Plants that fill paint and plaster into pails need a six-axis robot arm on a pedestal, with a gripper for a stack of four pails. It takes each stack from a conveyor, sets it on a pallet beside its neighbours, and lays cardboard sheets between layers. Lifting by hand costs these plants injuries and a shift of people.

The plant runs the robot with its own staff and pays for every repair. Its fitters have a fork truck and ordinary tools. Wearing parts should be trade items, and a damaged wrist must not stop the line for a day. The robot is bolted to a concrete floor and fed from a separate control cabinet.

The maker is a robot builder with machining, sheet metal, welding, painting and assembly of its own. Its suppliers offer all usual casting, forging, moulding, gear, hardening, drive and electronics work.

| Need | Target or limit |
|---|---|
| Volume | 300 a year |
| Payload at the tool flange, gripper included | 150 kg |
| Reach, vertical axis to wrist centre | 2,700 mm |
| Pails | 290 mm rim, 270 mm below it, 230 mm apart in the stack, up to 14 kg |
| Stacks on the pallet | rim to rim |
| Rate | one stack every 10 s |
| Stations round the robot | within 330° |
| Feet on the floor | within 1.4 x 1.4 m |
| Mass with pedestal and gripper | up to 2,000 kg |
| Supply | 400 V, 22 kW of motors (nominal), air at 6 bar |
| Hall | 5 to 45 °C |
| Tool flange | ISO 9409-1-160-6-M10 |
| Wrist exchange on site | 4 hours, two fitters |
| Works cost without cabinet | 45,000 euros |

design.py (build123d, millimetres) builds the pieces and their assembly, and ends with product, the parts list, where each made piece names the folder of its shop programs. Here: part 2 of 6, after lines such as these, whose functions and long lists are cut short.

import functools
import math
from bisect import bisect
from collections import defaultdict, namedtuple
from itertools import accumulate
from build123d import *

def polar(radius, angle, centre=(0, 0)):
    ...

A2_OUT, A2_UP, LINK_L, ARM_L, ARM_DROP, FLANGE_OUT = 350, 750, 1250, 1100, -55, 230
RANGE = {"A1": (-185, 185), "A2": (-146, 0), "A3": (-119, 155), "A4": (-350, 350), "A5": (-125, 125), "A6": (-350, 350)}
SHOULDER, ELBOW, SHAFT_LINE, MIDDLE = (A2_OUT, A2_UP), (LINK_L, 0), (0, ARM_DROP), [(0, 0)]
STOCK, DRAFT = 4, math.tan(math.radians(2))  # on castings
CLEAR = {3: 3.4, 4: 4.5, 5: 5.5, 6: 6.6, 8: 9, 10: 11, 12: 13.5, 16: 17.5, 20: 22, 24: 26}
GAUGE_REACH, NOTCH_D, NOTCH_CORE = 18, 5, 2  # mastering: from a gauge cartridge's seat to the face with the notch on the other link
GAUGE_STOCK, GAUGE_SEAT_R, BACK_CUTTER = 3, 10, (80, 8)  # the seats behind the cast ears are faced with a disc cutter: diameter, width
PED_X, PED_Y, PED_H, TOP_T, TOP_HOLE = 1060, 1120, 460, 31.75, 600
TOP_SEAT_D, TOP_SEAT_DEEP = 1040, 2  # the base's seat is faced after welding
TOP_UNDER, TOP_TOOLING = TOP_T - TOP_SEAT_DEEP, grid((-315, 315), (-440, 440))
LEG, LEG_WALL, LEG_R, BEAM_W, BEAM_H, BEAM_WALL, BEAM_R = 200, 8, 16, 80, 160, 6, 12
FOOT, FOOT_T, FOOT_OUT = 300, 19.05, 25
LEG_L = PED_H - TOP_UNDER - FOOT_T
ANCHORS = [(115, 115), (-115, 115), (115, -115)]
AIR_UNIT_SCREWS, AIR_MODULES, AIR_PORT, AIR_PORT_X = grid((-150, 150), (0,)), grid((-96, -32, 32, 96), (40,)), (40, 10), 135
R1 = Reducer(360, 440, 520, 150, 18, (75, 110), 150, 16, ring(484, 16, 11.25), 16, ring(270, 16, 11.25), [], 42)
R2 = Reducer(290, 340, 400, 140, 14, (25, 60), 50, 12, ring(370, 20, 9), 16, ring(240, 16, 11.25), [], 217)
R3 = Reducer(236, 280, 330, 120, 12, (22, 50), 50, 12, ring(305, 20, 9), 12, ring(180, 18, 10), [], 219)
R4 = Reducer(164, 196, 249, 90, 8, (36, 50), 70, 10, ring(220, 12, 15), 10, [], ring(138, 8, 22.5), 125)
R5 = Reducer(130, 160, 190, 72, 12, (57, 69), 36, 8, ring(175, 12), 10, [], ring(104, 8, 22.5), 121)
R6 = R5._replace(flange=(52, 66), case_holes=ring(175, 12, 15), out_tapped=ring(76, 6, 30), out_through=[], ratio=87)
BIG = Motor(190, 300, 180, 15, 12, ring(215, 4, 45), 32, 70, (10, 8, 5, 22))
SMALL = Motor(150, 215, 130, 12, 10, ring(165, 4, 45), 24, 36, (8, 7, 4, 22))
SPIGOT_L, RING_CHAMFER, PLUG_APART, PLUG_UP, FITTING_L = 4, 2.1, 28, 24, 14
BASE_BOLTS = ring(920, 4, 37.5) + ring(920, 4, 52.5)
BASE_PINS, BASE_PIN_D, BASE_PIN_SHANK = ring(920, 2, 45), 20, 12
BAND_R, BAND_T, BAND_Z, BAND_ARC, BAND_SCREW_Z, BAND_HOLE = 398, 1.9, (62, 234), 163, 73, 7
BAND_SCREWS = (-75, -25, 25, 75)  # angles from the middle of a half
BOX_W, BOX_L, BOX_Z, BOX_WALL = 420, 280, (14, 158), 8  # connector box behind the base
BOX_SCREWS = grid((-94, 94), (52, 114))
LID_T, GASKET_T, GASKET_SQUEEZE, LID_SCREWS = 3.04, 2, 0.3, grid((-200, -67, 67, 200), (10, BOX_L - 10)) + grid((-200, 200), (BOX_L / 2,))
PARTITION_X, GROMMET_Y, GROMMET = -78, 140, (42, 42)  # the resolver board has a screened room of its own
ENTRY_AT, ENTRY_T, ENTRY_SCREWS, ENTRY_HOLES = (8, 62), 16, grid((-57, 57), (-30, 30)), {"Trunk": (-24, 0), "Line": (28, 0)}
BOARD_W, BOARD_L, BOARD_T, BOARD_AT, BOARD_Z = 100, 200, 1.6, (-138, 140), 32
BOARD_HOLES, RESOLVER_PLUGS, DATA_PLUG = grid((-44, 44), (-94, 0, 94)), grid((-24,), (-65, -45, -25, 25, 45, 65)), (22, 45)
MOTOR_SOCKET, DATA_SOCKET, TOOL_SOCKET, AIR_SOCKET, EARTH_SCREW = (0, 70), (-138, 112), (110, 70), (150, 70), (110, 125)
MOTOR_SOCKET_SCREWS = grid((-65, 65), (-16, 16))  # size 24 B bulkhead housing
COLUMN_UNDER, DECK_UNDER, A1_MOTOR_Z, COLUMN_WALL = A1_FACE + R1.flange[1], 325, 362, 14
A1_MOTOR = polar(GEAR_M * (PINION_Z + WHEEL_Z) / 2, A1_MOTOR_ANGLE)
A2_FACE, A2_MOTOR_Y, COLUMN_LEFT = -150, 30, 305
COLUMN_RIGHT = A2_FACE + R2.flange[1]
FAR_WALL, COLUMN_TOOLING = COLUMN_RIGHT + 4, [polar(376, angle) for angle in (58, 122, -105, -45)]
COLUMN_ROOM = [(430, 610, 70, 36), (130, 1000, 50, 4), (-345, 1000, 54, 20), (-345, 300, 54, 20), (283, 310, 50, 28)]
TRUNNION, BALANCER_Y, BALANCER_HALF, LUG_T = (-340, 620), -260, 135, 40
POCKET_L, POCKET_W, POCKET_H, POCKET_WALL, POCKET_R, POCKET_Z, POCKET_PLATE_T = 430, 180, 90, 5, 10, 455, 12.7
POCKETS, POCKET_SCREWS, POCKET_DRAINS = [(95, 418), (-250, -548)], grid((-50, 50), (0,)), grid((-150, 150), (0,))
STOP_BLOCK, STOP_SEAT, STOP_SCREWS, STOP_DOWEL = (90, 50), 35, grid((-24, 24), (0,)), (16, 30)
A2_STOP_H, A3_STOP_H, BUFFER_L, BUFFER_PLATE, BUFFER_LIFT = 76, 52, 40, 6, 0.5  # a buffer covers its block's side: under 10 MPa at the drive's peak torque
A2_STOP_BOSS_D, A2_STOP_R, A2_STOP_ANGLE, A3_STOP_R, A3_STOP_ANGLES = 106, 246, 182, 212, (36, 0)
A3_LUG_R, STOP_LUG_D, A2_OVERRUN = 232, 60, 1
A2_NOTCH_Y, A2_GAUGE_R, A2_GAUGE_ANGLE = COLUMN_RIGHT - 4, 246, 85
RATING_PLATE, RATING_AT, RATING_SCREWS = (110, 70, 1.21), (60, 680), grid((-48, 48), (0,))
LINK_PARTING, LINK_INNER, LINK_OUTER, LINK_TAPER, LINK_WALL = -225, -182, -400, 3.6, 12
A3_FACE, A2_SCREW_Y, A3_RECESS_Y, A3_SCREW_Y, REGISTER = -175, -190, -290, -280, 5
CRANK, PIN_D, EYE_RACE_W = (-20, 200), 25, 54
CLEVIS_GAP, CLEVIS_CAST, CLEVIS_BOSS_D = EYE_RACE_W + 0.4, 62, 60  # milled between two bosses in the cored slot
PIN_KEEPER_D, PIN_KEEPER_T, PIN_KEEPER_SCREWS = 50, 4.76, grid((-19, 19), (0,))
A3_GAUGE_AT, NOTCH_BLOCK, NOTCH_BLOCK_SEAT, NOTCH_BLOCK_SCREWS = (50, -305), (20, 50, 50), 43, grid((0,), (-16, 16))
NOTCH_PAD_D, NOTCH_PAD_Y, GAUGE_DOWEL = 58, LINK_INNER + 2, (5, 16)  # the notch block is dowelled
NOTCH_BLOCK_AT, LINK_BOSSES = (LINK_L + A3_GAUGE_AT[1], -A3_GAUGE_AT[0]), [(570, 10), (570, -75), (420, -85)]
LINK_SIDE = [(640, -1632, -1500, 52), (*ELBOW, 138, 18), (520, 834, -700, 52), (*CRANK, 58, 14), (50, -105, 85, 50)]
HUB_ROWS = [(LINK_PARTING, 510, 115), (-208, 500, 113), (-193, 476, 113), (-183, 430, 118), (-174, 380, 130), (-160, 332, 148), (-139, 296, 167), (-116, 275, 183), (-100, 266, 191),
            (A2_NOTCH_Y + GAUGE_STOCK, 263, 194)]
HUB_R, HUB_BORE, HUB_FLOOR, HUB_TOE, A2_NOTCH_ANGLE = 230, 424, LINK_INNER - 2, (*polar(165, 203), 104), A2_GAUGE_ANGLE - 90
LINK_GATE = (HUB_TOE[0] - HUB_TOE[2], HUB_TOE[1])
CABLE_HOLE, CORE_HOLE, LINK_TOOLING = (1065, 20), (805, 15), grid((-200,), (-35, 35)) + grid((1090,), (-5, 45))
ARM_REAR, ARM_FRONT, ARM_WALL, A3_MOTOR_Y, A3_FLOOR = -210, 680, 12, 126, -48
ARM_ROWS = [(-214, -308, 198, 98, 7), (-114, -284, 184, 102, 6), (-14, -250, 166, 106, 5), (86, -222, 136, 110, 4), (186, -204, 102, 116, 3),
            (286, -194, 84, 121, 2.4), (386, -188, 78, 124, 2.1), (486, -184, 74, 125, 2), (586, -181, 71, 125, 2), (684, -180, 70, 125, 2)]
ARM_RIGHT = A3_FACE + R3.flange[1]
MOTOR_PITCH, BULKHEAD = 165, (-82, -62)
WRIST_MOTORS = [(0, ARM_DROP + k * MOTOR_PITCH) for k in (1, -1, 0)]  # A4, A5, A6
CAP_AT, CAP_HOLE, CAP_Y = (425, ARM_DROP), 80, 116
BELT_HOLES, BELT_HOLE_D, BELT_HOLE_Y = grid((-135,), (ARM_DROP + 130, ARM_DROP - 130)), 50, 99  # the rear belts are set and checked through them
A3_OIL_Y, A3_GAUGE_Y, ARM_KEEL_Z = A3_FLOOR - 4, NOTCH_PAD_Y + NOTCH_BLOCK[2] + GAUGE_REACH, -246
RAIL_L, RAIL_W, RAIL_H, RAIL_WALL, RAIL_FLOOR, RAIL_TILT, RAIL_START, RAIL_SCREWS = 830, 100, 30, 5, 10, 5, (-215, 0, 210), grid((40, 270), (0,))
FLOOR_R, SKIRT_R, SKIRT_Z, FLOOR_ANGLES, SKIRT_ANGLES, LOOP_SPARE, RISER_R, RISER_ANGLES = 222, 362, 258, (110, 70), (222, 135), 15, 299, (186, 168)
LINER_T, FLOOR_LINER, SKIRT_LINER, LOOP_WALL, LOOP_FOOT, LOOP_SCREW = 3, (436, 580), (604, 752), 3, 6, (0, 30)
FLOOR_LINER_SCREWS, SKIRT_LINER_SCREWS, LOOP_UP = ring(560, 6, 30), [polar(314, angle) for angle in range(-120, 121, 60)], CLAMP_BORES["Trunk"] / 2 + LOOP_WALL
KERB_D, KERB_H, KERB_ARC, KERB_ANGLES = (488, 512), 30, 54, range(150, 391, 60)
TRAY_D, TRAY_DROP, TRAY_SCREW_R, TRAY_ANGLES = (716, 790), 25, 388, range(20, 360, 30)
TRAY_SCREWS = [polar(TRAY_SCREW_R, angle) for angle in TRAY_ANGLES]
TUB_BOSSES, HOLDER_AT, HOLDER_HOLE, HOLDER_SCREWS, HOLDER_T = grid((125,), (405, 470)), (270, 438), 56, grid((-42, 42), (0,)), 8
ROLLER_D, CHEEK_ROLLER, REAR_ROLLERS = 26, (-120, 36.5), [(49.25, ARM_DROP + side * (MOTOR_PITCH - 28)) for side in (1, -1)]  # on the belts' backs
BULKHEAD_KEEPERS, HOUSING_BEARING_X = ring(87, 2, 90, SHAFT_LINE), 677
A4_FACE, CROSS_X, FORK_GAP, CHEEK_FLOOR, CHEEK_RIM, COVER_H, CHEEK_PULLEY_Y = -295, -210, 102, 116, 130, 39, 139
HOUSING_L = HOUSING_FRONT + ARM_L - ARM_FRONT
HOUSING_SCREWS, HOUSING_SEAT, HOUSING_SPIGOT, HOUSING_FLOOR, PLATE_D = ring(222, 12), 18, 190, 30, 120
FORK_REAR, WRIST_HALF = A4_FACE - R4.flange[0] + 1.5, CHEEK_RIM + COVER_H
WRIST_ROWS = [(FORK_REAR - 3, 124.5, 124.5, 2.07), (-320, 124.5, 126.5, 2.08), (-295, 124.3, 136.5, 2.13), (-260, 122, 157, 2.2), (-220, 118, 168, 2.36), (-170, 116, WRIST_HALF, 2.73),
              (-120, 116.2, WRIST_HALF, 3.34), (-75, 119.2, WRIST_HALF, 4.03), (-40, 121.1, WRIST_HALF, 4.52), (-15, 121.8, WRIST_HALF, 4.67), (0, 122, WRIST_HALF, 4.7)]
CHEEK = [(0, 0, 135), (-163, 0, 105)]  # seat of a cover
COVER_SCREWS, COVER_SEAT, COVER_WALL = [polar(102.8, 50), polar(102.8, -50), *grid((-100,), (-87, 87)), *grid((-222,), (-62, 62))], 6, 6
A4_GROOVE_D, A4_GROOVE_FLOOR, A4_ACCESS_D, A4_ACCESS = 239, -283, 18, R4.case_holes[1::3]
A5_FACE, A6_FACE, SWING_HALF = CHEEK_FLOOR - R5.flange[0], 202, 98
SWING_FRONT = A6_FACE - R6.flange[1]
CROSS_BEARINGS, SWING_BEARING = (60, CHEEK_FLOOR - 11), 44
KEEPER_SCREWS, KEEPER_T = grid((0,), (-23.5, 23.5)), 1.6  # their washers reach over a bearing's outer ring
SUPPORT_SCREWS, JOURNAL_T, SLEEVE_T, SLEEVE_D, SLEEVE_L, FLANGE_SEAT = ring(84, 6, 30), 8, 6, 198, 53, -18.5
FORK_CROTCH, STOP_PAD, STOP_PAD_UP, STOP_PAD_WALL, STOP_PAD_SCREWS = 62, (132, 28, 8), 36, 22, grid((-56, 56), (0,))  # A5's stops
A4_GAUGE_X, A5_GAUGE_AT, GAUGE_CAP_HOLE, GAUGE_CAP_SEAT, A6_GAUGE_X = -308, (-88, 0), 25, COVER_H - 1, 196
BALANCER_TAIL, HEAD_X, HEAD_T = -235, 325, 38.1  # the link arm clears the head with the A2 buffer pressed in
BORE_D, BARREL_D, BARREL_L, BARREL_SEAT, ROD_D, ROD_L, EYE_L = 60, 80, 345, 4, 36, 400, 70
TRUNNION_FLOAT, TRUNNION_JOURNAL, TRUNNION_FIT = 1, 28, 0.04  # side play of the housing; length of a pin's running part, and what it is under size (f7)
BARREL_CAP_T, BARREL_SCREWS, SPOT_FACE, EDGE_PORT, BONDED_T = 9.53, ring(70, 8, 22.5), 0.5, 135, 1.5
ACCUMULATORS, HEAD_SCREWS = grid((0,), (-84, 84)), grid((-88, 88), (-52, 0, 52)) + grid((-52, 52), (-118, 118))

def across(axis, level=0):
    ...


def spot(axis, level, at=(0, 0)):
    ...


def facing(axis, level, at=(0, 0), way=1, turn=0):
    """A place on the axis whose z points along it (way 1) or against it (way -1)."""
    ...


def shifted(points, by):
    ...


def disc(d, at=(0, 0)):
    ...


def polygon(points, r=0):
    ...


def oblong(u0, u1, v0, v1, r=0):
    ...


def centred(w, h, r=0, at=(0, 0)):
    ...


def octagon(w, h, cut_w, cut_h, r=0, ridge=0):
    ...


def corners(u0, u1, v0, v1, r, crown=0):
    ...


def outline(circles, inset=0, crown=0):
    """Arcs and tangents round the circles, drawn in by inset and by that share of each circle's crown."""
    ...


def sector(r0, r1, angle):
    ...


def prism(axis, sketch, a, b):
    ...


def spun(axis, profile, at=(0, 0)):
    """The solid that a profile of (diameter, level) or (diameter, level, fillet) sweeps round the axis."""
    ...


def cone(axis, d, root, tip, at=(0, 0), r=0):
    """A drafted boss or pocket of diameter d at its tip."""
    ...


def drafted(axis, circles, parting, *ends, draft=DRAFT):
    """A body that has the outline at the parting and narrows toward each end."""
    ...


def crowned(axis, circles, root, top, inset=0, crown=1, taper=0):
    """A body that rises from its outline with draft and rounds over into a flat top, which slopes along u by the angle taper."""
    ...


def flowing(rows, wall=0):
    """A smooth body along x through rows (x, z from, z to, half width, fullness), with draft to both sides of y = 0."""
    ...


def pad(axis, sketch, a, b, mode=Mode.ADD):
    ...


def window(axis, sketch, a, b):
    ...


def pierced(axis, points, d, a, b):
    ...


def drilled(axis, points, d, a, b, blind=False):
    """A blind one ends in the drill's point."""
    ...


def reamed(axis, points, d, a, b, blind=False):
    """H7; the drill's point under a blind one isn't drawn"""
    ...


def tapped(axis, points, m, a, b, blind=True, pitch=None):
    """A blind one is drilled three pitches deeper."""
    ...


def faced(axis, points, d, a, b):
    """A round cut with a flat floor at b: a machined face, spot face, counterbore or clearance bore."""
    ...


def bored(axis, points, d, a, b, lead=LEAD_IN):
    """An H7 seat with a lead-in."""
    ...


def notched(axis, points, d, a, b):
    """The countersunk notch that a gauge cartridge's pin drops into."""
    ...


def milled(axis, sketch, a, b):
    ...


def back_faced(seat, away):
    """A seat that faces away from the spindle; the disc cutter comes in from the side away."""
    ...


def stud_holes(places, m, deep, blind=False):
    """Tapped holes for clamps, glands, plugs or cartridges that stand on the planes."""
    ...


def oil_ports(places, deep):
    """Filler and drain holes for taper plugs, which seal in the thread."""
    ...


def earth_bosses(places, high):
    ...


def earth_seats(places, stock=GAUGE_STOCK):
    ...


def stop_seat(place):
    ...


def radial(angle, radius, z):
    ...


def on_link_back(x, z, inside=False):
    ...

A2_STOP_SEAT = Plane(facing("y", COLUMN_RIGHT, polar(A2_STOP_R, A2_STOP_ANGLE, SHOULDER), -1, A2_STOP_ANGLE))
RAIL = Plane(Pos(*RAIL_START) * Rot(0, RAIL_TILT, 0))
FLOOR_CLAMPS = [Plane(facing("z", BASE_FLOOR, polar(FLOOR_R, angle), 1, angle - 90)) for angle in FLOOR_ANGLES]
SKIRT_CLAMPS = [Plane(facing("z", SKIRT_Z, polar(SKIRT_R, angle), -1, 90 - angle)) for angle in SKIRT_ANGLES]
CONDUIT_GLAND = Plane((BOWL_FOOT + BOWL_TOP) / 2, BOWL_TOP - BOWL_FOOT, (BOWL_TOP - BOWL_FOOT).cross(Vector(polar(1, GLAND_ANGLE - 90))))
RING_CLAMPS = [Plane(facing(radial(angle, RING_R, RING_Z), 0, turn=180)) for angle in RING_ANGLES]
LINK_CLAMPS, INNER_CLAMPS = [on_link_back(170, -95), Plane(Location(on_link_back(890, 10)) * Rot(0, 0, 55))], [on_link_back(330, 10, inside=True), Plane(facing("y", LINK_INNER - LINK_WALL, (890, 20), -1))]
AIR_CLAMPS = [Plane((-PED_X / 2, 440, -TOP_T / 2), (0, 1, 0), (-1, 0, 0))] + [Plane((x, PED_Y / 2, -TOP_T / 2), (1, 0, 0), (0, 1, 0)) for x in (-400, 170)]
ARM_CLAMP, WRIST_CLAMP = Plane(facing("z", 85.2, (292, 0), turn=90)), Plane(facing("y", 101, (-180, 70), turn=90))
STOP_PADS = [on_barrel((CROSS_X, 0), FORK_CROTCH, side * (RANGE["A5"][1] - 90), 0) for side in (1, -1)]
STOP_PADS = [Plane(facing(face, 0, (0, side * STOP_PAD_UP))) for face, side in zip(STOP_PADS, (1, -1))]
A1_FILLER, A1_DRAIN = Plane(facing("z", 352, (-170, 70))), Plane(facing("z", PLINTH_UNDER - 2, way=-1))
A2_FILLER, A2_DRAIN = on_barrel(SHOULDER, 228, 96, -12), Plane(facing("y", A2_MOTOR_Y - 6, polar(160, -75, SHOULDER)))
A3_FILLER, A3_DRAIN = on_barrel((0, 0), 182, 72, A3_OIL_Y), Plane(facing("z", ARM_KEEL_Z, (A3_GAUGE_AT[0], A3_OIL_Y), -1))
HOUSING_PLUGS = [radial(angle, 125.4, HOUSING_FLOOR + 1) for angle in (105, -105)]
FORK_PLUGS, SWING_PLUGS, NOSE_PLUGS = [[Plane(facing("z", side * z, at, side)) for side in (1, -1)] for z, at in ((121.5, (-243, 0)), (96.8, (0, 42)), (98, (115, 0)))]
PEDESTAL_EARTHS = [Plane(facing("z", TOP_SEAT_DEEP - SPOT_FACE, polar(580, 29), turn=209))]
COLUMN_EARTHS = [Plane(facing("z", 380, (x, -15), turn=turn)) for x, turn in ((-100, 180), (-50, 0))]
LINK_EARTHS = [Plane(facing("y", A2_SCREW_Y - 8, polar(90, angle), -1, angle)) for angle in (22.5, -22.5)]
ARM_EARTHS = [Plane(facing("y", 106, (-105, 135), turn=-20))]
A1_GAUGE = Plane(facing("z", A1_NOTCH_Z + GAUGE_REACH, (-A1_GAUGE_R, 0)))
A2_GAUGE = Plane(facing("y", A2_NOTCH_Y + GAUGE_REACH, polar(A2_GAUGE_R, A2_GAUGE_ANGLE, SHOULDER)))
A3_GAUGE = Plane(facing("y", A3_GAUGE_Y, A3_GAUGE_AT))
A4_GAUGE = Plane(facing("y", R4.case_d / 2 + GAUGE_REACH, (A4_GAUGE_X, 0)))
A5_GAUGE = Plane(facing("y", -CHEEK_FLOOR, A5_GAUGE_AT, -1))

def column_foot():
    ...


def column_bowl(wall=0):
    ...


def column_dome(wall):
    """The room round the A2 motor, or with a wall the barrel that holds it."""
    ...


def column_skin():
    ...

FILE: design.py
@functools.cache
def column_rooms():
    """The tub with the dome, the hollow under the foot, the gap for the counterbalance, and the chamber of the A2 reducer."""
    with BuildPart() as tub:
        add(crowned("y", COLUMN_ROOM, 0, COLUMN_LEFT - COLUMN_WALL))
        add(drafted("y", COLUMN_ROOM, 0, FAR_WALL + COLUMN_WALL))
        add(column_bowl(COLUMN_WALL), mode=Mode.INTERSECT)
        add(column_foot(), mode=Mode.SUBTRACT)
        add(column_dome(COLUMN_WALL), mode=Mode.SUBTRACT)
        window("z", [centred(196, 196, 20, A1_MOTOR), disc(186)], 340, A1_MOTOR_Z + STOCK)  # pad of the A1 motor, and roof of the centre gear's bearing
        add(column_dome(0))
        window("y", disc(256, SHOULDER), 0, A2_MOTOR_Y + STOCK)  # pad of the A2 motor
        pad("z", centred(110, 130, 30, (A2_OUT - 10, 148)), 520, 590)  # way of the A2 motor's cables
        window("y", [disc(40, at) for at in TUB_BOSSES], FAR_WALL, 0)
        add(earth_bosses(COLUMN_EARTHS, 30), mode=Mode.SUBTRACT)
        pad("y", disc(HOLDER_HOLE, HOLDER_AT), FAR_WALL - 1, 0)
        window("y", disc(A2_STOP_BOSS_D + 4, polar(A2_STOP_R, A2_STOP_ANGLE, SHOULDER)), FAR_WALL, FAR_WALL + 38)
        pad("y", disc(PIN_KEEPER_D + 12, TRUNNION), BALANCER_Y + BALANCER_HALF + LUG_T, 0)
    with BuildPart() as hollow:
        add(spun("z", [(0, 200), (772, 200), (772, 257, 6), (664, 271, 30), (530, 330, 6), (526, COLUMN_UNDER - STOCK - 2), (432, COLUMN_UNDER - STOCK - 2),
                       (432, 288), (446, 292), (446, DECK_UNDER + 8, 8), (200, DECK_UNDER + 8), (190, DECK_UNDER - STOCK), (100, DECK_UNDER - STOCK), (98, DECK_UNDER + 22), (0, DECK_UNDER + 22)]))
        pad("z", outline([(*polar(RISER_R, angle), 29) for angle in RISER_ANGLES]), SKIRT_Z, 356)  # the cables rise into the tub
        add([cone(place, 30, -50, 0, LOOP_SCREW) for place in SKIRT_CLAMPS] + [cone("z", 16, SKIRT_Z + 50, SKIRT_Z, at) for at in SKIRT_LINER_SCREWS], mode=Mode.SUBTRACT)
        add([Rot(0, 0, angle) * cone("z", 16, SKIRT_Z + 6, COLUMN_UNDER - STOCK, (TRAY_SCREW_R, 0)) for angle in TRAY_ANGLES], mode=Mode.SUBTRACT)
        window("z", [Rot(0, 0, angle) * oblong(255, 380, -5, 5) for angle in range(-150, 151, 30)], SKIRT_Z, 335)  # ribs, which carry the skirt liner
    gap = prism("x", oblong(BALANCER_Y - BALANCER_HALF + 3, BALANCER_Y + BALANCER_HALF - 3, 450, 720, 14), -430, -130)
    chamber = spun("y", [(0, COLUMN_RIGHT - 10), (R2.case_d - 8, COLUMN_RIGHT - 10), (R2.case_d - 8, COLUMN_RIGHT + 40), (R2.case_d + 40, COLUMN_RIGHT + 56, 10), (R2.case_d + 40, 6, 10), (256, 6), (244, -2), (170, -2), (170, 50), (0, 50)], SHOULDER)
    return tub.part, hollow.part, gap, chamber


def make_column():
    stop = A2_STOP_SEAT
    inner, outer = BALANCER_Y + BALANCER_HALF, BALANCER_Y - BALANCER_HALF
    with BuildPart() as column:
        add(column_skin())
        for room in column_rooms():
            add(room, mode=Mode.SUBTRACT)
        # A1
        faced("z", MIDDLE, 830, COLUMN_UNDER - STOCK, COLUMN_UNDER)
        bored("z", MIDDLE, R1.case_d, COLUMN_UNDER, 292)
        faced("z", MIDDLE, 220, DECK_UNDER - STOCK, DECK_UNDER)
        bored("z", MIDDLE, 165, DECK_UNDER, DECK_UNDER + 18)
        faced("z", MIDDLE, 154, DECK_UNDER + 18, DECK_UNDER + 20)  # clears the inner ring
        tapped("z", R1.case_holes, R1.case_m, COLUMN_UNDER, COLUMN_UNDER + 30)
        milled("z", outline(corners(A1_MOTOR[0] - 108, A1_MOTOR[0] + 108, A1_MOTOR[1] - 108, A1_MOTOR[1] + 104, 34)), A1_MOTOR_Z + STOCK, A1_MOTOR_Z)
        bored("z", [A1_MOTOR], BIG.spigot, A1_MOTOR_Z, A1_MOTOR_Z - SPIGOT_L - 1, lead=RING_CHAMFER)
        faced("z", [A1_MOTOR], 76, A1_MOTOR_Z - SPIGOT_L - 1, DECK_UNDER + 6)
        tapped("z", shifted(BIG.holes, A1_MOTOR), BIG.m, A1_MOTOR_Z, A1_MOTOR_Z - 18)
        # A2
        faced("y", [SHOULDER], 450, COLUMN_RIGHT - STOCK, COLUMN_RIGHT)
        faced(stop, MIDDLE, A2_STOP_BOSS_D + 20, STOCK, 0)
        bored("y", [SHOULDER], R2.case_d, COLUMN_RIGHT, COLUMN_RIGHT + 50)
        tapped("y", shifted(R2.case_holes, SHOULDER), R2.case_m, COLUMN_RIGHT, COLUMN_RIGHT + 24)
        faced("y", [SHOULDER], 264, A2_MOTOR_Y + STOCK, A2_MOTOR_Y)
        bored("y", [SHOULDER], BIG.spigot, A2_MOTOR_Y, -4, lead=RING_CHAMFER)
        tapped("y", shifted(BIG.holes, SHOULDER), BIG.m, A2_MOTOR_Y, A2_MOTOR_Y - 18)
        stop_seat(stop)
        # counterbalance, fork pockets, fittings
        milled("z", oblong(TRUNNION[0] - 110, TRUNNION[0] + 170, outer, inner, 12), TRUNNION[1] + 72, TRUNNION[1] - 36)
        for face, side in ((outer, -1), (inner, 1)):
            reamed("y", [TRUNNION], PIN_D, face + side * LUG_T, face)
            tapped("y", shifted(PIN_KEEPER_SCREWS, TRUNNION), 6, face + side * LUG_T, face + side * (LUG_T - 13))
        for x, y in POCKETS:
            milled("z", centred(190, POCKET_W + 4, 12, (x, y)), POCKET_Z + 10, POCKET_Z)
            tapped("z", shifted(POCKET_SCREWS, (x, y)), 16, POCKET_Z, POCKET_Z - 38, blind=False)
        tapped("y", shifted(HOLDER_SCREWS, HOLDER_AT), 6, FAR_WALL, FAR_WALL + COLUMN_WALL, blind=False)
        tapped("y", TUB_BOSSES, 8, 0, FAR_WALL, blind=False)
        tapped("y", shifted(RATING_SCREWS, RATING_AT), 3, COLUMN_LEFT, COLUMN_LEFT - 8)
        drilled("z", COLUMN_TOOLING, 8, 285, 250)  # tooling holes
        stud_holes(RING_CLAMPS, 8, 18, blind=True)
        for seat in SKIRT_CLAMPS:
            tapped(seat, [LOOP_SCREW], 8, 0, -13)
        tapped("z", SKIRT_LINER_SCREWS, 4, SKIRT_Z, SKIRT_Z + 11)
        tapped("z", TRAY_SCREWS, 4, COLUMN_UNDER, COLUMN_UNDER + 9)
        stud_holes([CONDUIT_GLAND], 24, 17)
        oil_ports([A1_FILLER, A2_DRAIN], 19)
        oil_ports([A2_FILLER], 40)
        back_faced(A1_GAUGE, (-1, 0, 0))
        back_faced(A2_GAUGE, spot("y", 0, polar(1, A2_GAUGE_ANGLE)))
        stud_holes([A1_GAUGE, A2_GAUGE], 8, 15)
        earth_seats(COLUMN_EARTHS)
    return column.part


# ---------------------------------------------------------------- link arm
def link_hub():
    sections = []
    for y, reach, r in HUB_ROWS:
        circles = [(*polar(reach - r, A2_NOTCH_ANGLE), r), (0, 0, HUB_R), HUB_TOE, (0, 0, HUB_R)]
        sections.append(across("y", y) * outline(circles, DRAFT * (y - LINK_PARTING)).outer_wire())
    ends = A2_STOP_ANGLE + RANGE["A2"][0] - A2_OVERRUN, A2_STOP_ANGLE + RANGE["A2"][1] + A2_OVERRUN
    stop_way = [(*at, STOP_BLOCK[1] / 2 + BUFFER_L + 1.5) for at in ((0, 0), polar(500, ends[0]), polar(500, sum(ends) / 2), polar(500, ends[1]))]
    return Solid.make_loft(sections) - cone("y", HUB_BORE, COLUMN_RIGHT, HUB_FLOOR + 1, r=8) - drafted("y", stop_way, COLUMN_RIGHT, HUB_FLOOR)


@functools.cache
def link_skin():
    with BuildPart() as skin:
        add(crowned("y", LINK_SIDE, LINK_PARTING, LINK_OUTER, taper=LINK_TAPER))
        add(crowned("y", LINK_SIDE, LINK_PARTING, LINK_INNER, crown=0.4))
        add(link_hub())
        add(cone("y", 350, LINK_PARTING + 10, LINK_INNER + 8))
        add(cone("y", 330, LINK_INNER, A2_FACE + REGISTER + STOCK))
        add(cone("y", 254, LINK_INNER - 8, A3_FACE + REGISTER + STOCK, ELBOW))
        add(cone("y", STOP_LUG_D, LINK_INNER - 4, ARM_RIGHT - 6, (LINK_L - A3_LUG_R, 0), 5))  # lug of the A3 stop
        add(cone("y", NOTCH_PAD_D, LINK_INNER - 4, NOTCH_PAD_Y + GAUGE_STOCK, NOTCH_BLOCK_AT))
        add([spun(on_link_back(*at), [(0, -8), (34, -8), (22, 5, 3), (0, 5)]) for at in LINK_BOSSES])  # bosses for further clamps
        add(cone("y", 208, LINK_OUTER, A3_RECESS_Y, ELBOW, 4), mode=Mode.SUBTRACT)
    return skin.part


@functools.cache
def link_rooms():
    """The hollow, the pocket in the A3 hub, and the clevis."""
    side = LINK_SIDE[:3] + [(78, 118, 70, 30), (-50, 60, 70, 30), (-50, -66, 75, 40), (110, -98, 85, 50)]
    with BuildPart() as room:
        add(crowned("y", side, LINK_PARTING, LINK_OUTER + LINK_WALL, LINK_WALL, taper=LINK_TAPER))
        add(crowned("y", side, LINK_PARTING, LINK_INNER - LINK_WALL, LINK_WALL, 0.4))
        window("y", disc(256, ELBOW), LINK_INNER, LINK_OUTER)  # hub round the A3 screws
        window("y", disc(STOP_LUG_D + 40, (LINK_L - A3_LUG_R, 0)), LINK_INNER, LINK_INNER - 2 * LINK_WALL)  # pad behind the lug
        add(cone("y", 296, LINK_OUTER - 30, A2_SCREW_Y - 2))  # arch over the A2 screws
        pad("y", disc(150), LINK_PARTING, A2_FACE + 40)
        pad("y", outline([(*CRANK, 36), (30, 120, 50)]), BALANCER_Y - CLEVIS_CAST / 2 - 22, LINK_OUTER + 18)
        pad("y", outline([(CABLE_HOLE[0] - 25, CABLE_HOLE[1], 42), (CABLE_HOLE[0] + 20, CABLE_HOLE[1], 42)]), LINK_PARTING - 20, LINK_OUTER + 30)
        pad("y", disc(40, CORE_HOLE), LINK_PARTING, LINK_INNER + 30)
        add(earth_bosses(LINK_EARTHS, 10), mode=Mode.SUBTRACT)
    with BuildPart() as clevis:
        pad("y", outline([(*at, 46) for at in shifted([(8, -8), (150, 100), (-90, 60), (-90, -50)], CRANK)]), BALANCER_Y - CLEVIS_CAST / 2, BALANCER_Y + CLEVIS_CAST / 2)
        pad("y", oblong(-30, 30, 130, 175, 6), BALANCER_Y - CLEVIS_CAST / 2, BALANCER_Y + CLEVIS_CAST / 2)  # it opens squarely into the arch
        add([cone("y", CLEVIS_BOSS_D, BALANCER_Y + side * CLEVIS_CAST / 2, BALANCER_Y + side * (CLEVIS_GAP / 2 - STOCK), CRANK) for side in (-1, 1)], mode=Mode.SUBTRACT)
    return room.part, spun("y", [(0, A3_FACE + 20), (158, A3_FACE + 20), (158, A3_RECESS_Y + 14, 10), (0, A3_RECESS_Y + 14)], ELBOW), clevis.part


def make_link_arm():
    with BuildPart() as link:
        add(link_skin())
        for room in link_rooms():
            add(room, mode=Mode.SUBTRACT)
        for at, face, gear in (((0, 0), A2_FACE, R2), (ELBOW, A3_FACE, R3)):
            faced("y", [at], gear.out_d + 70, face + REGISTER + STOCK, face + REGISTER)
            bored("y", [at], gear.out_d, face + REGISTER, face)
        drilled("y", R2.out_tapped, CLEAR[R2.out_m], A2_FACE, A2_SCREW_Y - 4)
        drilled("y", shifted(R3.out_tapped, ELBOW), CLEAR[R3.out_m], A3_FACE, A3_RECESS_Y)
        faced("y", R2.out_tapped, 26, A2_SCREW_Y - 4, A2_SCREW_Y)
        faced("y", shifted(R3.out_tapped, ELBOW), 20, A3_RECESS_Y - 2, A3_SCREW_Y)
        faced("y", [CRANK], 200, LINK_OUTER - 4, LINK_OUTER + 4)  # it lies on this flat for machining
        milled("z", centred(CLEVIS_BOSS_D + 24, CLEVIS_GAP, 10, (CRANK[0], BALANCER_Y)), CRANK[1] + CLEVIS_BOSS_D / 2 + 2, CRANK[1] - CLEVIS_BOSS_D / 2 - 2)
        reamed("y", [CRANK], PIN_D - 0.03, LINK_OUTER + 4, LINK_INNER)  # P7, as the pin has the size of its bearing
        tapped("y", shifted(PIN_KEEPER_SCREWS, CRANK), 6, LINK_OUTER + 4, LINK_OUTER + 18, blind=False)
        tapped("y", shifted(PIN_KEEPER_SCREWS, CRANK), 6, LINK_INNER, LINK_INNER - 13)
        faced("y", [NOTCH_BLOCK_AT], NOTCH_PAD_D + 20, NOTCH_PAD_Y + GAUGE_STOCK, NOTCH_PAD_Y)
        tapped("y", shifted(NOTCH_BLOCK_SCREWS, NOTCH_BLOCK_AT), 6, NOTCH_PAD_Y, LINK_INNER - LINK_WALL, blind=False)
        reamed("y", [NOTCH_BLOCK_AT], GAUGE_DOWEL[0], NOTCH_PAD_Y, NOTCH_PAD_Y - GAUGE_DOWEL[1] / 2, blind=True)
        faced("y", MIDDLE, 560, A2_NOTCH_Y + GAUGE_STOCK, A2_NOTCH_Y)
        notched("y", [polar(A2_GAUGE_R, A2_NOTCH_ANGLE)], NOTCH_D, A2_NOTCH_Y, A2_NOTCH_Y - 4)
        milled("y", centred(36, 80, 12, (LINK_GATE[0] - 15, LINK_GATE[1])), LINK_PARTING, HUB_FLOOR - 8)  # where the gate was
        drilled("y", LINK_TOOLING, 8, LINK_PARTING, LINK_INNER + 9)  # tooling holes
        stud_holes(LINK_CLAMPS + [Plane(facing(place, -LINK_WALL - 0.2, way=-1)) for place in INNER_CLAMPS], 8, LINK_WALL + 1)
        earth_seats(LINK_EARTHS)
    return link.part


# ---------------------------------------------------------------- forearm
A3_STOPS = [Plane(facing("y", ARM_RIGHT, polar(A3_STOP_R, angle), -1, angle)) for angle in A3_STOP_ANGLES]
A3_RIBS = [[(*polar(v, angle + 90, polar(u, angle)), r) for u, v, r, _ in corners(150, A3_STOP_R + 46, -31, 31, 12)] for angle in A3_STOP_ANGLES]
A3_SEAT = [(0, 0, 184)] + [(*polar(A3_STOP_R, angle), 52) for angle in A3_STOP_ANGLES[::-1]]
A3_EAR = [(A3_GAUGE_AT[0], -165, 18), (*A3_GAUGE_AT, 18)]


@functools.cache
def forearm_skin():
    with BuildPart() as skin:
        add(flowing(ARM_ROWS))
        add(cone("y", 358, 0, ARM_RIGHT - STOCK))  # seat of the A3 reducer
        add([drafted("y", rib, 0, ARM_RIGHT - STOCK) for rib in A3_RIBS])  # seats of the stop blocks
        add(drafted("y", A3_EAR, 0, ARM_RIGHT + 1) - prism("x", oblong(A3_GAUGE_Y + GAUGE_STOCK, 10, A3_GAUGE_AT[1] - 30, ARM_KEEL_Z, 5), 0, 100))  # keel with the ear of the gauge cartridge
        add(drafted("y", corners(-102, 102, -102, 102, 24), 60, A3_MOTOR_Y + STOCK))  # pad of the A3 motor
        add(earth_bosses(ARM_EARTHS, 26))
        for u, _ in RAIL_SCREWS:  # feet of the hose rail
            x, _, z = RAIL.from_local_coords((u, 0))
            add(drafted("y", corners(x - 18, x + 18, z - 60, z + 4, 6), 0, -18, 18))
        add(cone("y", R3.case_d - 12, ARM_RIGHT - 10, A3_FLOOR - STOCK, r=4), mode=Mode.SUBTRACT)
    return skin.part


@functools.cache
def forearm_room():
    with BuildPart() as room:
        add(flowing(ARM_ROWS, ARM_WALL))
        for a, b in ((ARM_REAR - 10, ARM_REAR + 20), (BULKHEAD[0] - 2, BULKHEAD[1]), (ARM_FRONT - 32, ARM_FRONT + 10)):  # rear wall, bulkhead, front flange
            window("x", centred(400, 800), a, b)
        window("y", disc(336), ARM_RIGHT, ARM_RIGHT + 34)
        window("y", [outline(rib, 4) for rib in A3_RIBS], ARM_RIGHT, ARM_RIGHT + 42)
        window("y", oblong(A3_GAUGE_AT[0] - 12, A3_GAUGE_AT[0] + 12, ARM_KEEL_Z, 0), ARM_RIGHT, A3_FLOOR + 8)  # rib round the oil drain
        window("y", disc(306), ARM_RIGHT, A3_FLOOR + 8)  # cup round the A3 reducer
        window("y", disc(72), ARM_RIGHT, A3_FLOOR + 14)
        window("y", centred(196, 196, 20), A3_MOTOR_Y - 34, A3_MOTOR_Y + 20)
        add(earth_bosses(ARM_EARTHS, 26), mode=Mode.SUBTRACT)
        pad("x", [disc(SMALL.spigot - 8, at) for at in WRIST_MOTORS], ARM_REAR - 50, ARM_REAR + 30)
        pad("x", disc(HOUSING_SPIGOT - 12, SHAFT_LINE), ARM_FRONT - 40, ARM_FRONT + 60)
        pad("x", [disc(56, (20, ARM_DROP + k * MOTOR_PITCH / 2)) for k in (-1, 1)], BULKHEAD[0] - 10, BULKHEAD[1] + 10)
        pad("y", outline([(BULKHEAD[1] + 70, z, 69) for z in (-14, 14)]), 70, A3_MOTOR_Y + 30)
    return room.part

def make_forearm():
    with BuildPart() as arm:
        add(forearm_skin())
        add(forearm_room(), mode=Mode.SUBTRACT)
        # A3
        milled("y", outline(A3_SEAT, -14), ARM_RIGHT - STOCK, ARM_RIGHT)
        bored("y", MIDDLE, R3.case_d, ARM_RIGHT, A3_FLOOR)
        bored("y", MIDDLE, 47, A3_FLOOR, A3_FLOOR + 7)  # lip seal
        faced("y", MIDDLE, 40, A3_FLOOR + 7, A3_FLOOR + 16)
        tapped("y", R3.case_holes, R3.case_m, ARM_RIGHT, ARM_RIGHT + 25)
        for stop in A3_STOPS:
            stop_seat(stop)
        faced("y", MIDDLE, 280, A3_MOTOR_Y + STOCK, A3_MOTOR_Y)
        bored("y", MIDDLE, BIG.spigot, A3_MOTOR_Y, A3_MOTOR_Y - SPIGOT_L - 2)
        tapped("y", BIG.holes, BIG.m, A3_MOTOR_Y, A3_MOTOR_Y - 23)
        faced("y", [CAP_AT], CAP_HOLE + 26, CAP_Y + 10, CAP_Y)
        faced("y", [CAP_AT], CAP_HOLE, CAP_Y, CAP_Y - 16)
        faced("y", BELT_HOLES, BELT_HOLE_D + 10, BELT_HOLE_Y + 4, BELT_HOLE_Y)
        faced("y", BELT_HOLES, BELT_HOLE_D, BELT_HOLE_Y, BELT_HOLE_Y - 14)
        # wrist motors and their shafts
        milled("x", oblong(-120, 120, -330, 220, 12), ARM_REAR - STOCK, ARM_REAR)
        bored("x", WRIST_MOTORS, SMALL.spigot, ARM_REAR, ARM_REAR + 22)
        tapped("x", [hole for at in WRIST_MOTORS for hole in shifted(SMALL.holes, at)], SMALL.m, ARM_REAR, ARM_REAR + 20, blind=False)
        faced("x", WRIST_MOTORS, 78, BULKHEAD[0] - 2, BULKHEAD[0])
        bored("x", WRIST_MOTORS[:2], 35, BULKHEAD[0], BULKHEAD[0] + 15.9)
        faced("x", WRIST_MOTORS[:2], 28, BULKHEAD[0] + 15.9, BULKHEAD[1] + 1)
        tapped("x", REAR_ROLLERS, 8, BULKHEAD[0] - 2, BULKHEAD[1], blind=False)
        bored("x", [SHAFT_LINE], 72, BULKHEAD[0], BULKHEAD[0] + 12)
        faced("x", [SHAFT_LINE], 64, BULKHEAD[0] + 12, BULKHEAD[1] + 2)
        faced("x", BULKHEAD_KEEPERS, 20, BULKHEAD[0] - 2, BULKHEAD[0])
        tapped("x", BULKHEAD_KEEPERS, 6, BULKHEAD[0], BULKHEAD[1], blind=False)
        # wrist
        faced("x", [SHAFT_LINE], 280, ARM_FRONT + STOCK, ARM_FRONT)
        bored("x", [SHAFT_LINE], HOUSING_SPIGOT, ARM_FRONT, ARM_FRONT - REGISTER - 1)
        tapped("x", shifted(HOUSING_SCREWS, SHAFT_LINE), 10, ARM_FRONT, ARM_FRONT - 23)
        for u, _ in RAIL_SCREWS:
            milled("y", Pos(RAIL_START[0], RAIL_START[2]) * Rot(0, 0, -RAIL_TILT) * oblong(u - 34, u + 34, 0, 26, 10), 19, -19)
        tapped(RAIL, RAIL_SCREWS, 10, 0, -17.5)
        stud_holes([ARM_CLAMP, WRIST_CLAMP], 8, ARM_WALL + 4)
        oil_ports([A3_FILLER], 50)
        oil_ports([A3_DRAIN], 124)
        back_faced(A3_GAUGE, (0, 0, -1))
        stud_holes([A3_GAUGE], 8, 12)
        earth_seats(ARM_EARTHS)
    return arm.part


# ---------------------------------------------------------------- wrist
@functools.cache
def housing_skin():
    return spun("z", [(0, -REGISTER - 3), (196, -REGISTER - 3), (198, -STOCK), (251.6, -STOCK), (248.6, HOUSING_L + 3), (190, HOUSING_L + 3), (186, 33, 4), (0, 33)])


def make_wrist_housing():
    floor = HOUSING_FLOOR
    with BuildPart() as housing:
        add(housing_skin())
        faced("z", MIDDLE, 280, HOUSING_L + 3, HOUSING_L)
        bored("z", MIDDLE, R4.case_d, HOUSING_L, floor)
        bored("z", MIDDLE, 68, floor, floor - 8)  # lip seal
        faced("z", MIDDLE, 58, floor - 8, 10)
        tapped("z", R4.case_holes, R4.case_m, HOUSING_L, HOUSING_L - 22)
        faced("z", HOUSING_SCREWS, 19, HOUSING_L, HOUSING_SEAT)
        drilled("z", HOUSING_SCREWS, CLEAR[10], HOUSING_SEAT, 0)
        faced("z", MIDDLE, 220, -REGISTER - 3, -REGISTER)
        bored("z", MIDDLE, BEARINGS["61812"][1], -REGISTER, 11)  # the long shafts' front bearing floats in it
        milled("z", Face(Wire.make_circle(140), [Wire.make_circle(HOUSING_SPIGOT / 2 - 0.05)]), -REGISTER, 0)  # spigot, f8
        oil_ports(HOUSING_PLUGS, 32)
    return housing.part


@functools.cache
def wrist_form(wall=0):
    """It flows from the forearm to the A5 axis, and its last section turns round that axis."""
    body = flowing([(x, -high, high, wide, n) for x, high, wide, n in WRIST_ROWS], wall)
    upper_half = body.faces().sort_by(Axis.X)[-1].split(Plane.XY)
    return body + Solid.revolve(upper_half, 180, Axis.Y)


def cheek_outline(inset):
    return [(u, v, r - inset) for u, v, r in CHEEK]


@functools.cache
def fork_skin():
    with BuildPart() as skin:
        add(wrist_form())
        add([drafted("y", cheek_outline(2), side * (WRIST_HALF + 3), side * (CHEEK_RIM + 3)) for side in (-1, 1)], mode=Mode.SUBTRACT)
        for side in (-1, 1):  # belt rooms
            add(drafted("y", [(0, 0, 94), (CROSS_X, 0, 48)], side * (CHEEK_RIM + 4), side * (CHEEK_FLOOR + 3)), mode=Mode.SUBTRACT)
    return skin.part


@functools.cache
def fork_rooms():
    """The gap between the cheeks, and the room of the bevel gears with the groove for the A4 reducer's screws."""
    slope = 180 - RANGE["A5"][1]
    far = polar(150, 180 - slope, polar(FORK_CROTCH + 20, 90 - slope, (CROSS_X, 0)))
    gap = [(*far, 20), (CROSS_X, 0, -FORK_CROTCH), (far[0], -far[1], 20), (130, -far[1], 20), (130, far[1], 20)]
    with BuildPart() as gears:
        add(spun("x", [(0, FORK_REAR - 20), (A4_GROOVE_D, FORK_REAR - 20), (A4_GROOVE_D, A4_GROOVE_FLOOR, 2), (180, A4_GROOVE_FLOOR, 4), (176, A4_FACE - 3), (108, A4_FACE - 3),
                       (108, A4_FACE + 36), (188, A4_FACE + 36, 8), (184, -190), (164, -140), (0, -140)]))
        window("x", oblong(R4.case_d / 2 + 2, A4_GROOVE_D, -13, 13, 4), A4_GAUGE_X - 11, A4_GROOVE_FLOOR)  # boss of the A4 gauge cartridge
        window("y", outline(gap, -14), -FORK_GAP, FORK_GAP)
        for place in STOP_PADS:  # ribs, which keep the pads' screw holes out of the oil
            window(place, centred(2 * FORK_GAP, STOP_PAD[1]), 0, -STOP_PAD_WALL)
        for side in (-1, 1):  # hubs of the cross shafts
            window("y", disc(50, (CROSS_X, 0)), side * 55, side * FORK_GAP)
    return prism("y", outline(gap), -FORK_GAP, FORK_GAP), gears.part


def make_wrist_fork():
    cross = [(CROSS_X, 0)]
    with BuildPart() as fork:
        add(fork_skin())
        add(list(fork_rooms()), mode=Mode.SUBTRACT)
        faced("x", MIDDLE, 280, FORK_REAR - 3, FORK_REAR)
        faced("x", MIDDLE, R4.case_d, FORK_REAR, A4_FACE)
        bored("x", MIDDLE, PLATE_D, A4_FACE, A4_FACE + 10)
        tapped("x", R4.out_through, R4.out_m, A4_FACE, A4_FACE + 25)
        drilled("x", A4_ACCESS, A4_ACCESS_D, A4_GROOVE_FLOOR - 2, -180)
        for side in (-1, 1):
            for a, b in ((WRIST_HALF - 12, CHEEK_RIM + 3), (CHEEK_RIM + 3, CHEEK_RIM)):
                milled("y", outline(CHEEK), side * a, side * b)
            faced("y", MIDDLE, R5.flange_d + 2, side * CHEEK_RIM, side * CHEEK_FLOOR)
            faced("y", cross, 68, side * (CHEEK_FLOOR + 3), side * CHEEK_FLOOR)
            bored("y", cross, 35, side * CHEEK_FLOOR, side * CROSS_BEARINGS[0])
            bored("y", cross, 28, side * CROSS_BEARINGS[0], side * 52, lead=0.4)  # lip seal
            tapped("y", shifted(KEEPER_SCREWS, *cross), 6, side * CHEEK_FLOOR, side * (CHEEK_FLOOR - 12))
            tapped("y", [CHEEK_ROLLER], 8, side * (CHEEK_FLOOR + 3), side * FORK_GAP, blind=False)
            tapped("y", COVER_SCREWS, 6, side * CHEEK_RIM, side * (CHEEK_RIM - 17))
        bored("y", MIDDLE, R5.case_d, CHEEK_FLOOR, FORK_GAP - 1)
        tapped("y", R5.case_holes, R5.case_m, CHEEK_FLOOR, FORK_GAP, blind=False)
        bored("y", MIDDLE, 60, -CHEEK_FLOOR, 1 - FORK_GAP)
        tapped("y", SUPPORT_SCREWS, 8, -CHEEK_FLOOR, -FORK_GAP, blind=False)
        faced(A5_GAUGE, MIDDLE, 26, 3, 0)
        stud_holes([A5_GAUGE], 8, CHEEK_FLOOR - FORK_GAP)
        faced(A4_GAUGE, MIDDLE, 20, 20, 0)
        stud_holes([A4_GAUGE], 8, GAUGE_REACH - 2)
        for place in STOP_PADS:
            tapped(place, STOP_PAD_SCREWS, 6, 0, -13)
        oil_ports(FORK_PLUGS, 30)
    return fork.part


@functools.cache
def swing_skin():
    with BuildPart() as skin:
        add(spun("y", [(0, -SWING_HALF - 3), (188, -SWING_HALF - 3), (196, 0), (188, SWING_HALF + 3), (0, SWING_HALF + 3)]))
        add(spun("x", [(0, 0), (168, 0), (196, 104, 60), (196, SWING_FRONT + 3), (0, SWING_FRONT + 3)]))
    return skin.part


@functools.cache
def swing_rooms():
    """The gear room, open to the A5 reducer, and the pockets round the two bearing hubs."""
    left = spun("y", [(0, -38), (76, -38, 5), (82, A5_FACE + 5), (156, A5_FACE + 5), (160, SWING_HALF + 30), (0, SWING_HALF + 30)])
    right = spun("y", [(0, -SWING_HALF - 30), (164, -SWING_HALF - 30), (160, 24, 8), (108, 24, 8), (102, -SWING_HALF - 6), (62, -SWING_HALF - 6), (60, -60, 5), (0, -60)]) - prism("x", disc(68), 0, 100)
    nose = spun("x", [(0, SWING_FRONT + 40), (148, SWING_FRONT + 40), (144, 92, 8), (0, 92)])
    return left, right, nose


def make_swing_body():
    with BuildPart() as swing:
        add(swing_skin())
        add(list(swing_rooms()), mode=Mode.SUBTRACT)
        for side in (-1, 1):
            faced("y", MIDDLE, 210, side * (SWING_HALF + 3), side * SWING_HALF)
        faced("y", MIDDLE, R5.case_d + 4, SWING_HALF, A5_FACE + 2.5)
        bored("y", MIDDLE, R5.out_d, A5_FACE + 2.5, A5_FACE, lead=0.5)
        tapped("y", R5.out_through, R5.out_m, A5_FACE, A5_FACE - 23)
        bored("y", MIDDLE, 80, -SWING_HALF, 17 - SWING_HALF)  # deeper than its bearing, as the A5 reducer alone locates the body
        faced("y", MIDDLE, 68, 17 - SWING_HALF, -SWING_BEARING - 11)
        bored("y", MIDDLE, 35, -SWING_BEARING - 11, -SWING_BEARING)
        bored("y", MIDDLE, 28, -SWING_BEARING, -36, lead=0.4)  # lip seal
        faced("x", MIDDLE, 220, SWING_FRONT + 3, SWING_FRONT)
        bored("x", MIDDLE, R6.case_d, SWING_FRONT, SWING_FRONT - 8, lead=RING_CHAMFER)
        faced("x", MIDDLE, 46, 92, SWING_BEARING + 11)
        bored("x", MIDDLE, 35, SWING_BEARING + 11, SWING_BEARING)
        faced("x", MIDDLE, 28, SWING_BEARING, 34)
        tapped("x", R6.case_holes, R6.case_m, SWING_FRONT, SWING_FRONT - 20)
        oil_ports(SWING_PLUGS, 58)
        oil_ports(NOSE_PLUGS, 27)
        notched("y", [A5_GAUGE_AT], NOTCH_D, -SWING_HALF, 4 - SWING_HALF)
    return swing.part


def cover_form(wall, depth):
    return facing("y", CHEEK_RIM).inverse() * wrist_form(wall) & drafted("z", cheek_outline(wall + 0.6), -depth, COVER_H + 3)


@functools.cache
def cover_skin():
    return cover_form(0, STOCK)


@functools.cache
def cover_room():
    with BuildPart() as room:
        add(cover_form(COVER_WALL, STOCK + 1))
        window("z", [disc(20, at) for at in COVER_SCREWS], -STOCK, COVER_H)  # bosses
    return room.part


def make_cheek_cover():
    with BuildPart() as cover:
        add(cover_skin())
        add(cover_room(), mode=Mode.SUBTRACT)
        milled("z", outline(CHEEK, -22), -STOCK, 0)
        faced("z", COVER_SCREWS, 11, COVER_H, COVER_SEAT)
        drilled("z", COVER_SCREWS, CLEAR[6], -STOCK, COVER_SEAT)
        faced("z", MIDDLE, R5.flange_d + 3, 0, 15.5)  # clears the input cover
        faced("z", [A5_GAUGE_AT], GAUGE_CAP_HOLE + 7, COVER_H + 1, GAUGE_CAP_SEAT)
        faced("z", [A5_GAUGE_AT], GAUGE_CAP_HOLE, GAUGE_CAP_SEAT, COVER_H - COVER_WALL - 1)
    return cover.part


# ---------------------------------------------------------------- counterbalance
BALANCER_ROWS = [(BALANCER_TAIL, 190, 190, 52, 52), (-50, 214, 214, 56, 56), (90, 240, 300, 52, 80), (270, 240, 300, 52, 80), (HEAD_X + 3, 216, 274, 44, 66)]  # x, width, height, facets


def balancer_body(rows, wall=0):
    return Solid.make_loft([across("x", x) * octagon(w - 2 * wall, h - 2 * wall, cw - 0.6 * wall, ch - 0.6 * wall, 30 - wall, 2).outer_wire() for x, w, h, cw, ch in rows], ruled=True)


@functools.cache
def balancer_skin():
    with BuildPart() as skin:
        add(balancer_body(BALANCER_ROWS))
        x, w, h, *facets = BALANCER_ROWS[2]
        add(balancer_body([(x + off, w + more, h + more, *facets) for off, more in ((-12, -10), (-4, 6), (4, 6), (9, -2))]))  # seam between body and tail
        add([cone("y", 62, side * 90, side * (BALANCER_HALF + 2)) for side in (-1, 1)])
    return skin.part


@functools.cache
def balancer_room():
    with BuildPart() as room:
        add(balancer_body([(BALANCER_TAIL + 10, *BALANCER_ROWS[0][1:])] + BALANCER_ROWS[1:], 10))
        window("x", centred(400, 400), HEAD_X - 30, HEAD_X + 10)  # flange
        for side in (-1, 1):
            window("y", disc(64), side * 92, side * 130)
        pad("x", outline([(*at, 44) for at in ACCUMULATORS]), HEAD_X - 40, HEAD_X + 90)
        pad("x", disc(BARREL_D + 24), HEAD_X - 40, HEAD_X + 90)  # clears the barrel's weld
    return room.part


def make_balancer_housing():
    with BuildPart() as housing:
        add(balancer_skin())
        add(balancer_room(), mode=Mode.SUBTRACT)
        milled("x", centred(250, 310, 12), HEAD_X + 3, HEAD_X)
        tapped("x", HEAD_SCREWS, 10, HEAD_X, HEAD_X - 21)
        for side in (-1, 1):
            face = side * (BALANCER_HALF - TRUNNION_FLOAT)
            faced("y", MIDDLE, 84, side * (BALANCER_HALF + 2), face)
            bored("y", MIDDLE, 28, face, face - side * 30)
    return housing.part


# ---------------------------------------------------------------- connector box
@functools.cache
def box_skin():
    with BuildPart() as skin:
        add(drafted("z", corners(-BOX_W / 2, BOX_W / 2, -5.5, BOX_L + 5.5, 16), BOX_Z[1] + STOCK, BOX_Z[0], draft=0.02))
    return skin.part


@functools.cache
def box_room():
    floor = BOX_Z[0] + BOX_WALL
    with BuildPart() as room:
        add(drafted("z", corners(BOX_WALL - BOX_W / 2, BOX_W / 2 - BOX_WALL, -20, BOX_L + 20, 10), BOX_Z[1] + 10, floor, draft=0.02))
        pad("x", oblong(BOX_WALL, BOX_L - BOX_WALL, floor - 20, BOX_Z[1] + 40), -BOX_W, BOX_W, Mode.INTERSECT)
        window("z", [disc(19, at) for at in LID_SCREWS], BOX_Z[1] - 22, BOX_Z[1] + STOCK)
        add([cone("z", 10, floor - 1, BOARD_Z + 2, at) for at in shifted(BOARD_HOLES, BOARD_AT)], mode=Mode.SUBTRACT)
        window("y", polygon(shifted([(-6, floor), (6, floor), (3, BOX_Z[1] + STOCK), (-3, BOX_Z[1] + STOCK)], (PARTITION_X, 0))), 0, BOX_L)
    return room.part


def make_connector_box():
    with BuildPart() as box:
        add(box_skin())
        add(box_room(), mode=Mode.SUBTRACT)
        milled("z", oblong(-BOX_W / 2 - 14, BOX_W / 2 + 14, -24, BOX_L + 24, 12), BOX_Z[1] + STOCK, BOX_Z[1])
        tapped("z", LID_SCREWS, 6, BOX_Z[1], BOX_Z[1] - 12)
        faced("z", shifted(BOARD_HOLES, BOARD_AT), 16, BOARD_Z + 3, BOARD_Z)
        tapped("z", shifted(BOARD_HOLES, BOARD_AT), 3, BOARD_Z, BOARD_Z - 8)
        milled("z", centred(40, GROMMET[0], 11, (PARTITION_X, GROMMET_Y)), BOX_Z[1], BOX_Z[1] - GROMMET[1])
        for face, out in ((0, -6), (BOX_L, BOX_L + 6)):
            milled("y", oblong(-BOX_W / 2 - 14, BOX_W / 2 + 14, BOX_Z[0] - 14, BOX_Z[1] + 17, 12), out, face)
        milled("y", centred(102, 52, 14, ENTRY_AT), 0, BOX_WALL + 1)
        tapped("y", shifted(ENTRY_SCREWS, ENTRY_AT), 4, 0, BOX_WALL, blind=False)
        drilled("y", BOX_SCREWS, CLEAR[8], 0, BOX_WALL)
        inside = BOX_L - BOX_WALL
        milled("y", centred(112, 36, 7, MOTOR_SOCKET), BOX_L, inside - 1)
        tapped("y", shifted(MOTOR_SOCKET_SCREWS, MOTOR_SOCKET), 4, BOX_L, inside, blind=False)
        tapped("y", [EARTH_SCREW], 6, BOX_L, inside, blind=False)
        tapped("y", [DATA_SOCKET, TOOL_SOCKET, AIR_SOCKET], 20, BOX_L, inside, blind=False, pitch=1.5)
    return box.part


def make_lid_gasket():
    with BuildPart() as gasket:
        pad("z", oblong(-BOX_W / 2, BOX_W / 2, 0, BOX_L, 8), 0, GASKET_T)
        window("z", [oblong(a, b, 18, BOX_L - 18, 6) for a, b in ((18 - BOX_W / 2, PARTITION_X - 7), (PARTITION_X + 7, BOX_W / 2 - 18))], 0, GASKET_T)
        pierced("z", LID_SCREWS, CLEAR[6], 0, GASKET_T)
    return gasket.part


def make_box_lid():
    """It is left bare under the heads of its screws, which earth it."""
    with BuildPart() as lid:
        pad("z", oblong(-BOX_W / 2, BOX_W / 2, 0, BOX_L, 8), 0, LID_T)
        pierced("z", LID_SCREWS, CLEAR[6], 0, LID_T)
    return lid.part


def make_resolver_board():
    with BuildPart() as board:
        pad("z", centred(BOARD_W, BOARD_L), 0, BOARD_T)
        pierced("z", BOARD_HOLES, 3.2, 0, BOARD_T)
    return board.part


# ---------------------------------------------------------------- pedestal
def box_section(axis, w, h, wall, r, a, b, at=(0, 0)):
    pad(axis, centred(w, h, r, at), a, b)
    window(axis, centred(w - 2 * wall, h - 2 * wall, max(r - wall, 0), at), a, b)


def make_leg():
    with BuildPart() as leg:
        box_section("z", LEG, LEG, LEG_WALL, LEG_R, 0, LEG_L)
        drilled("x", [(0, 40)], 6, -LEG / 2, LEG_WALL - LEG / 2)  # vent
    return leg.part


def make_front_beam():
    with BuildPart() as beam:
        box_section("x", BEAM_W, BEAM_H, BEAM_WALL, BEAM_R, LEG - PED_X / 2, PED_X / 2 - LEG)
        drilled("z", MIDDLE, 6, -BEAM_H / 2, BEAM_WALL - BEAM_H / 2)  # vent
    return beam.part


def make_side_beam():
    with BuildPart() as beam:
        box_section("x", BEAM_W, BEAM_H, BEAM_WALL, BEAM_R, LEG - PED_Y / 2, PED_Y / 2 - LEG)
        tapped("y", AIR_UNIT_SCREWS, 6, BEAM_W / 2, BEAM_W / 2 - BEAM_WALL, blind=False)
    return beam.part


def make_foot_plate():
    with BuildPart() as plate:
        pad("z", centred(FOOT, FOOT, 8), 0, FOOT_T)
        pierced("z", ANCHORS, CLEAR[20], 0, FOOT_T)
    return plate.part


def make_top_plate():
    """z = 0 is the seat of the base."""
    with BuildPart() as plate:
        pad("z", centred(PED_X, PED_Y, LEG_R), -TOP_UNDER, TOP_SEAT_DEEP)
        pierced("z", MIDDLE, TOP_HOLE, -TOP_UNDER, TOP_SEAT_DEEP)
        faced("z", MIDDLE, TOP_SEAT_D, TOP_SEAT_DEEP, 0)
        tapped("z", BASE_BOLTS, 24, 0, -TOP_UNDER, blind=False)
        reamed("z", BASE_PINS, BASE_PIN_SHANK, 0, -TOP_UNDER)
        drilled("z", TOP_TOOLING, 8, TOP_SEAT_DEEP, -TOP_UNDER)  # tooling holes
        stud_holes(AIR_CLAMPS, 8, 13, blind=True)
        earth_seats(PEDESTAL_EARTHS, SPOT_FACE)
    return plate.part


# ---------------------------------------------------------------- smaller pieces of base and column
def make_band_half():
    with BuildPart() as band:
        pad("z", sector(BAND_R, BAND_R + BAND_T, BAND_ARC), *BAND_Z)
        for angle in BAND_SCREWS:
            pierced(radial(angle, BAND_R, BAND_SCREW_Z), MIDDLE, BAND_HOLE, -1, BAND_T + 1)
    return band.part


def liner(diameters, holes, clamp_seats):
    pad("z", disc(diameters[1]), 0, LINER_T)
    pierced("z", MIDDLE, diameters[0], 0, LINER_T)
    pierced("z", holes, CLEAR[5], 0, LINER_T)  # wide, as acetal grows with warmth
    pierced("z", [tuple(spot(seat, 0, LOOP_SCREW))[:2] for seat in clamp_seats], CLEAR[10], 0, LINER_T)


def make_floor_liner():
    with BuildPart() as piece:
        liner(FLOOR_LINER, FLOOR_LINER_SCREWS, FLOOR_CLAMPS)
        window("z", [Rot(0, 0, angle) * sector(KERB_D[0] / 2 - 4, KERB_D[1] / 2 + 4, KERB_ARC + 1.5) for angle in KERB_ANGLES], 0, LINER_T)
    return piece.part


def make_loop_tray():
    with BuildPart() as piece:
        pad("z", disc(TRAY_D[1]), 0, LINER_T)
        pierced("z", MIDDLE, TRAY_D[0], 0, LINER_T)
        pierced("z", TRAY_SCREWS, CLEAR[5], 0, LINER_T)
    return piece.part


def make_skirt_liner():
    with BuildPart() as piece:
        liner(SKIRT_LINER, SKIRT_LINER_SCREWS, SKIRT_CLAMPS)
        window("z", Rot(0, 0, sum(SKIRT_ANGLES) / 2) * sector(RISER_R, SKIRT_R - 8, 64), 0, LINER_T)  # the cables rise here
    return piece.part
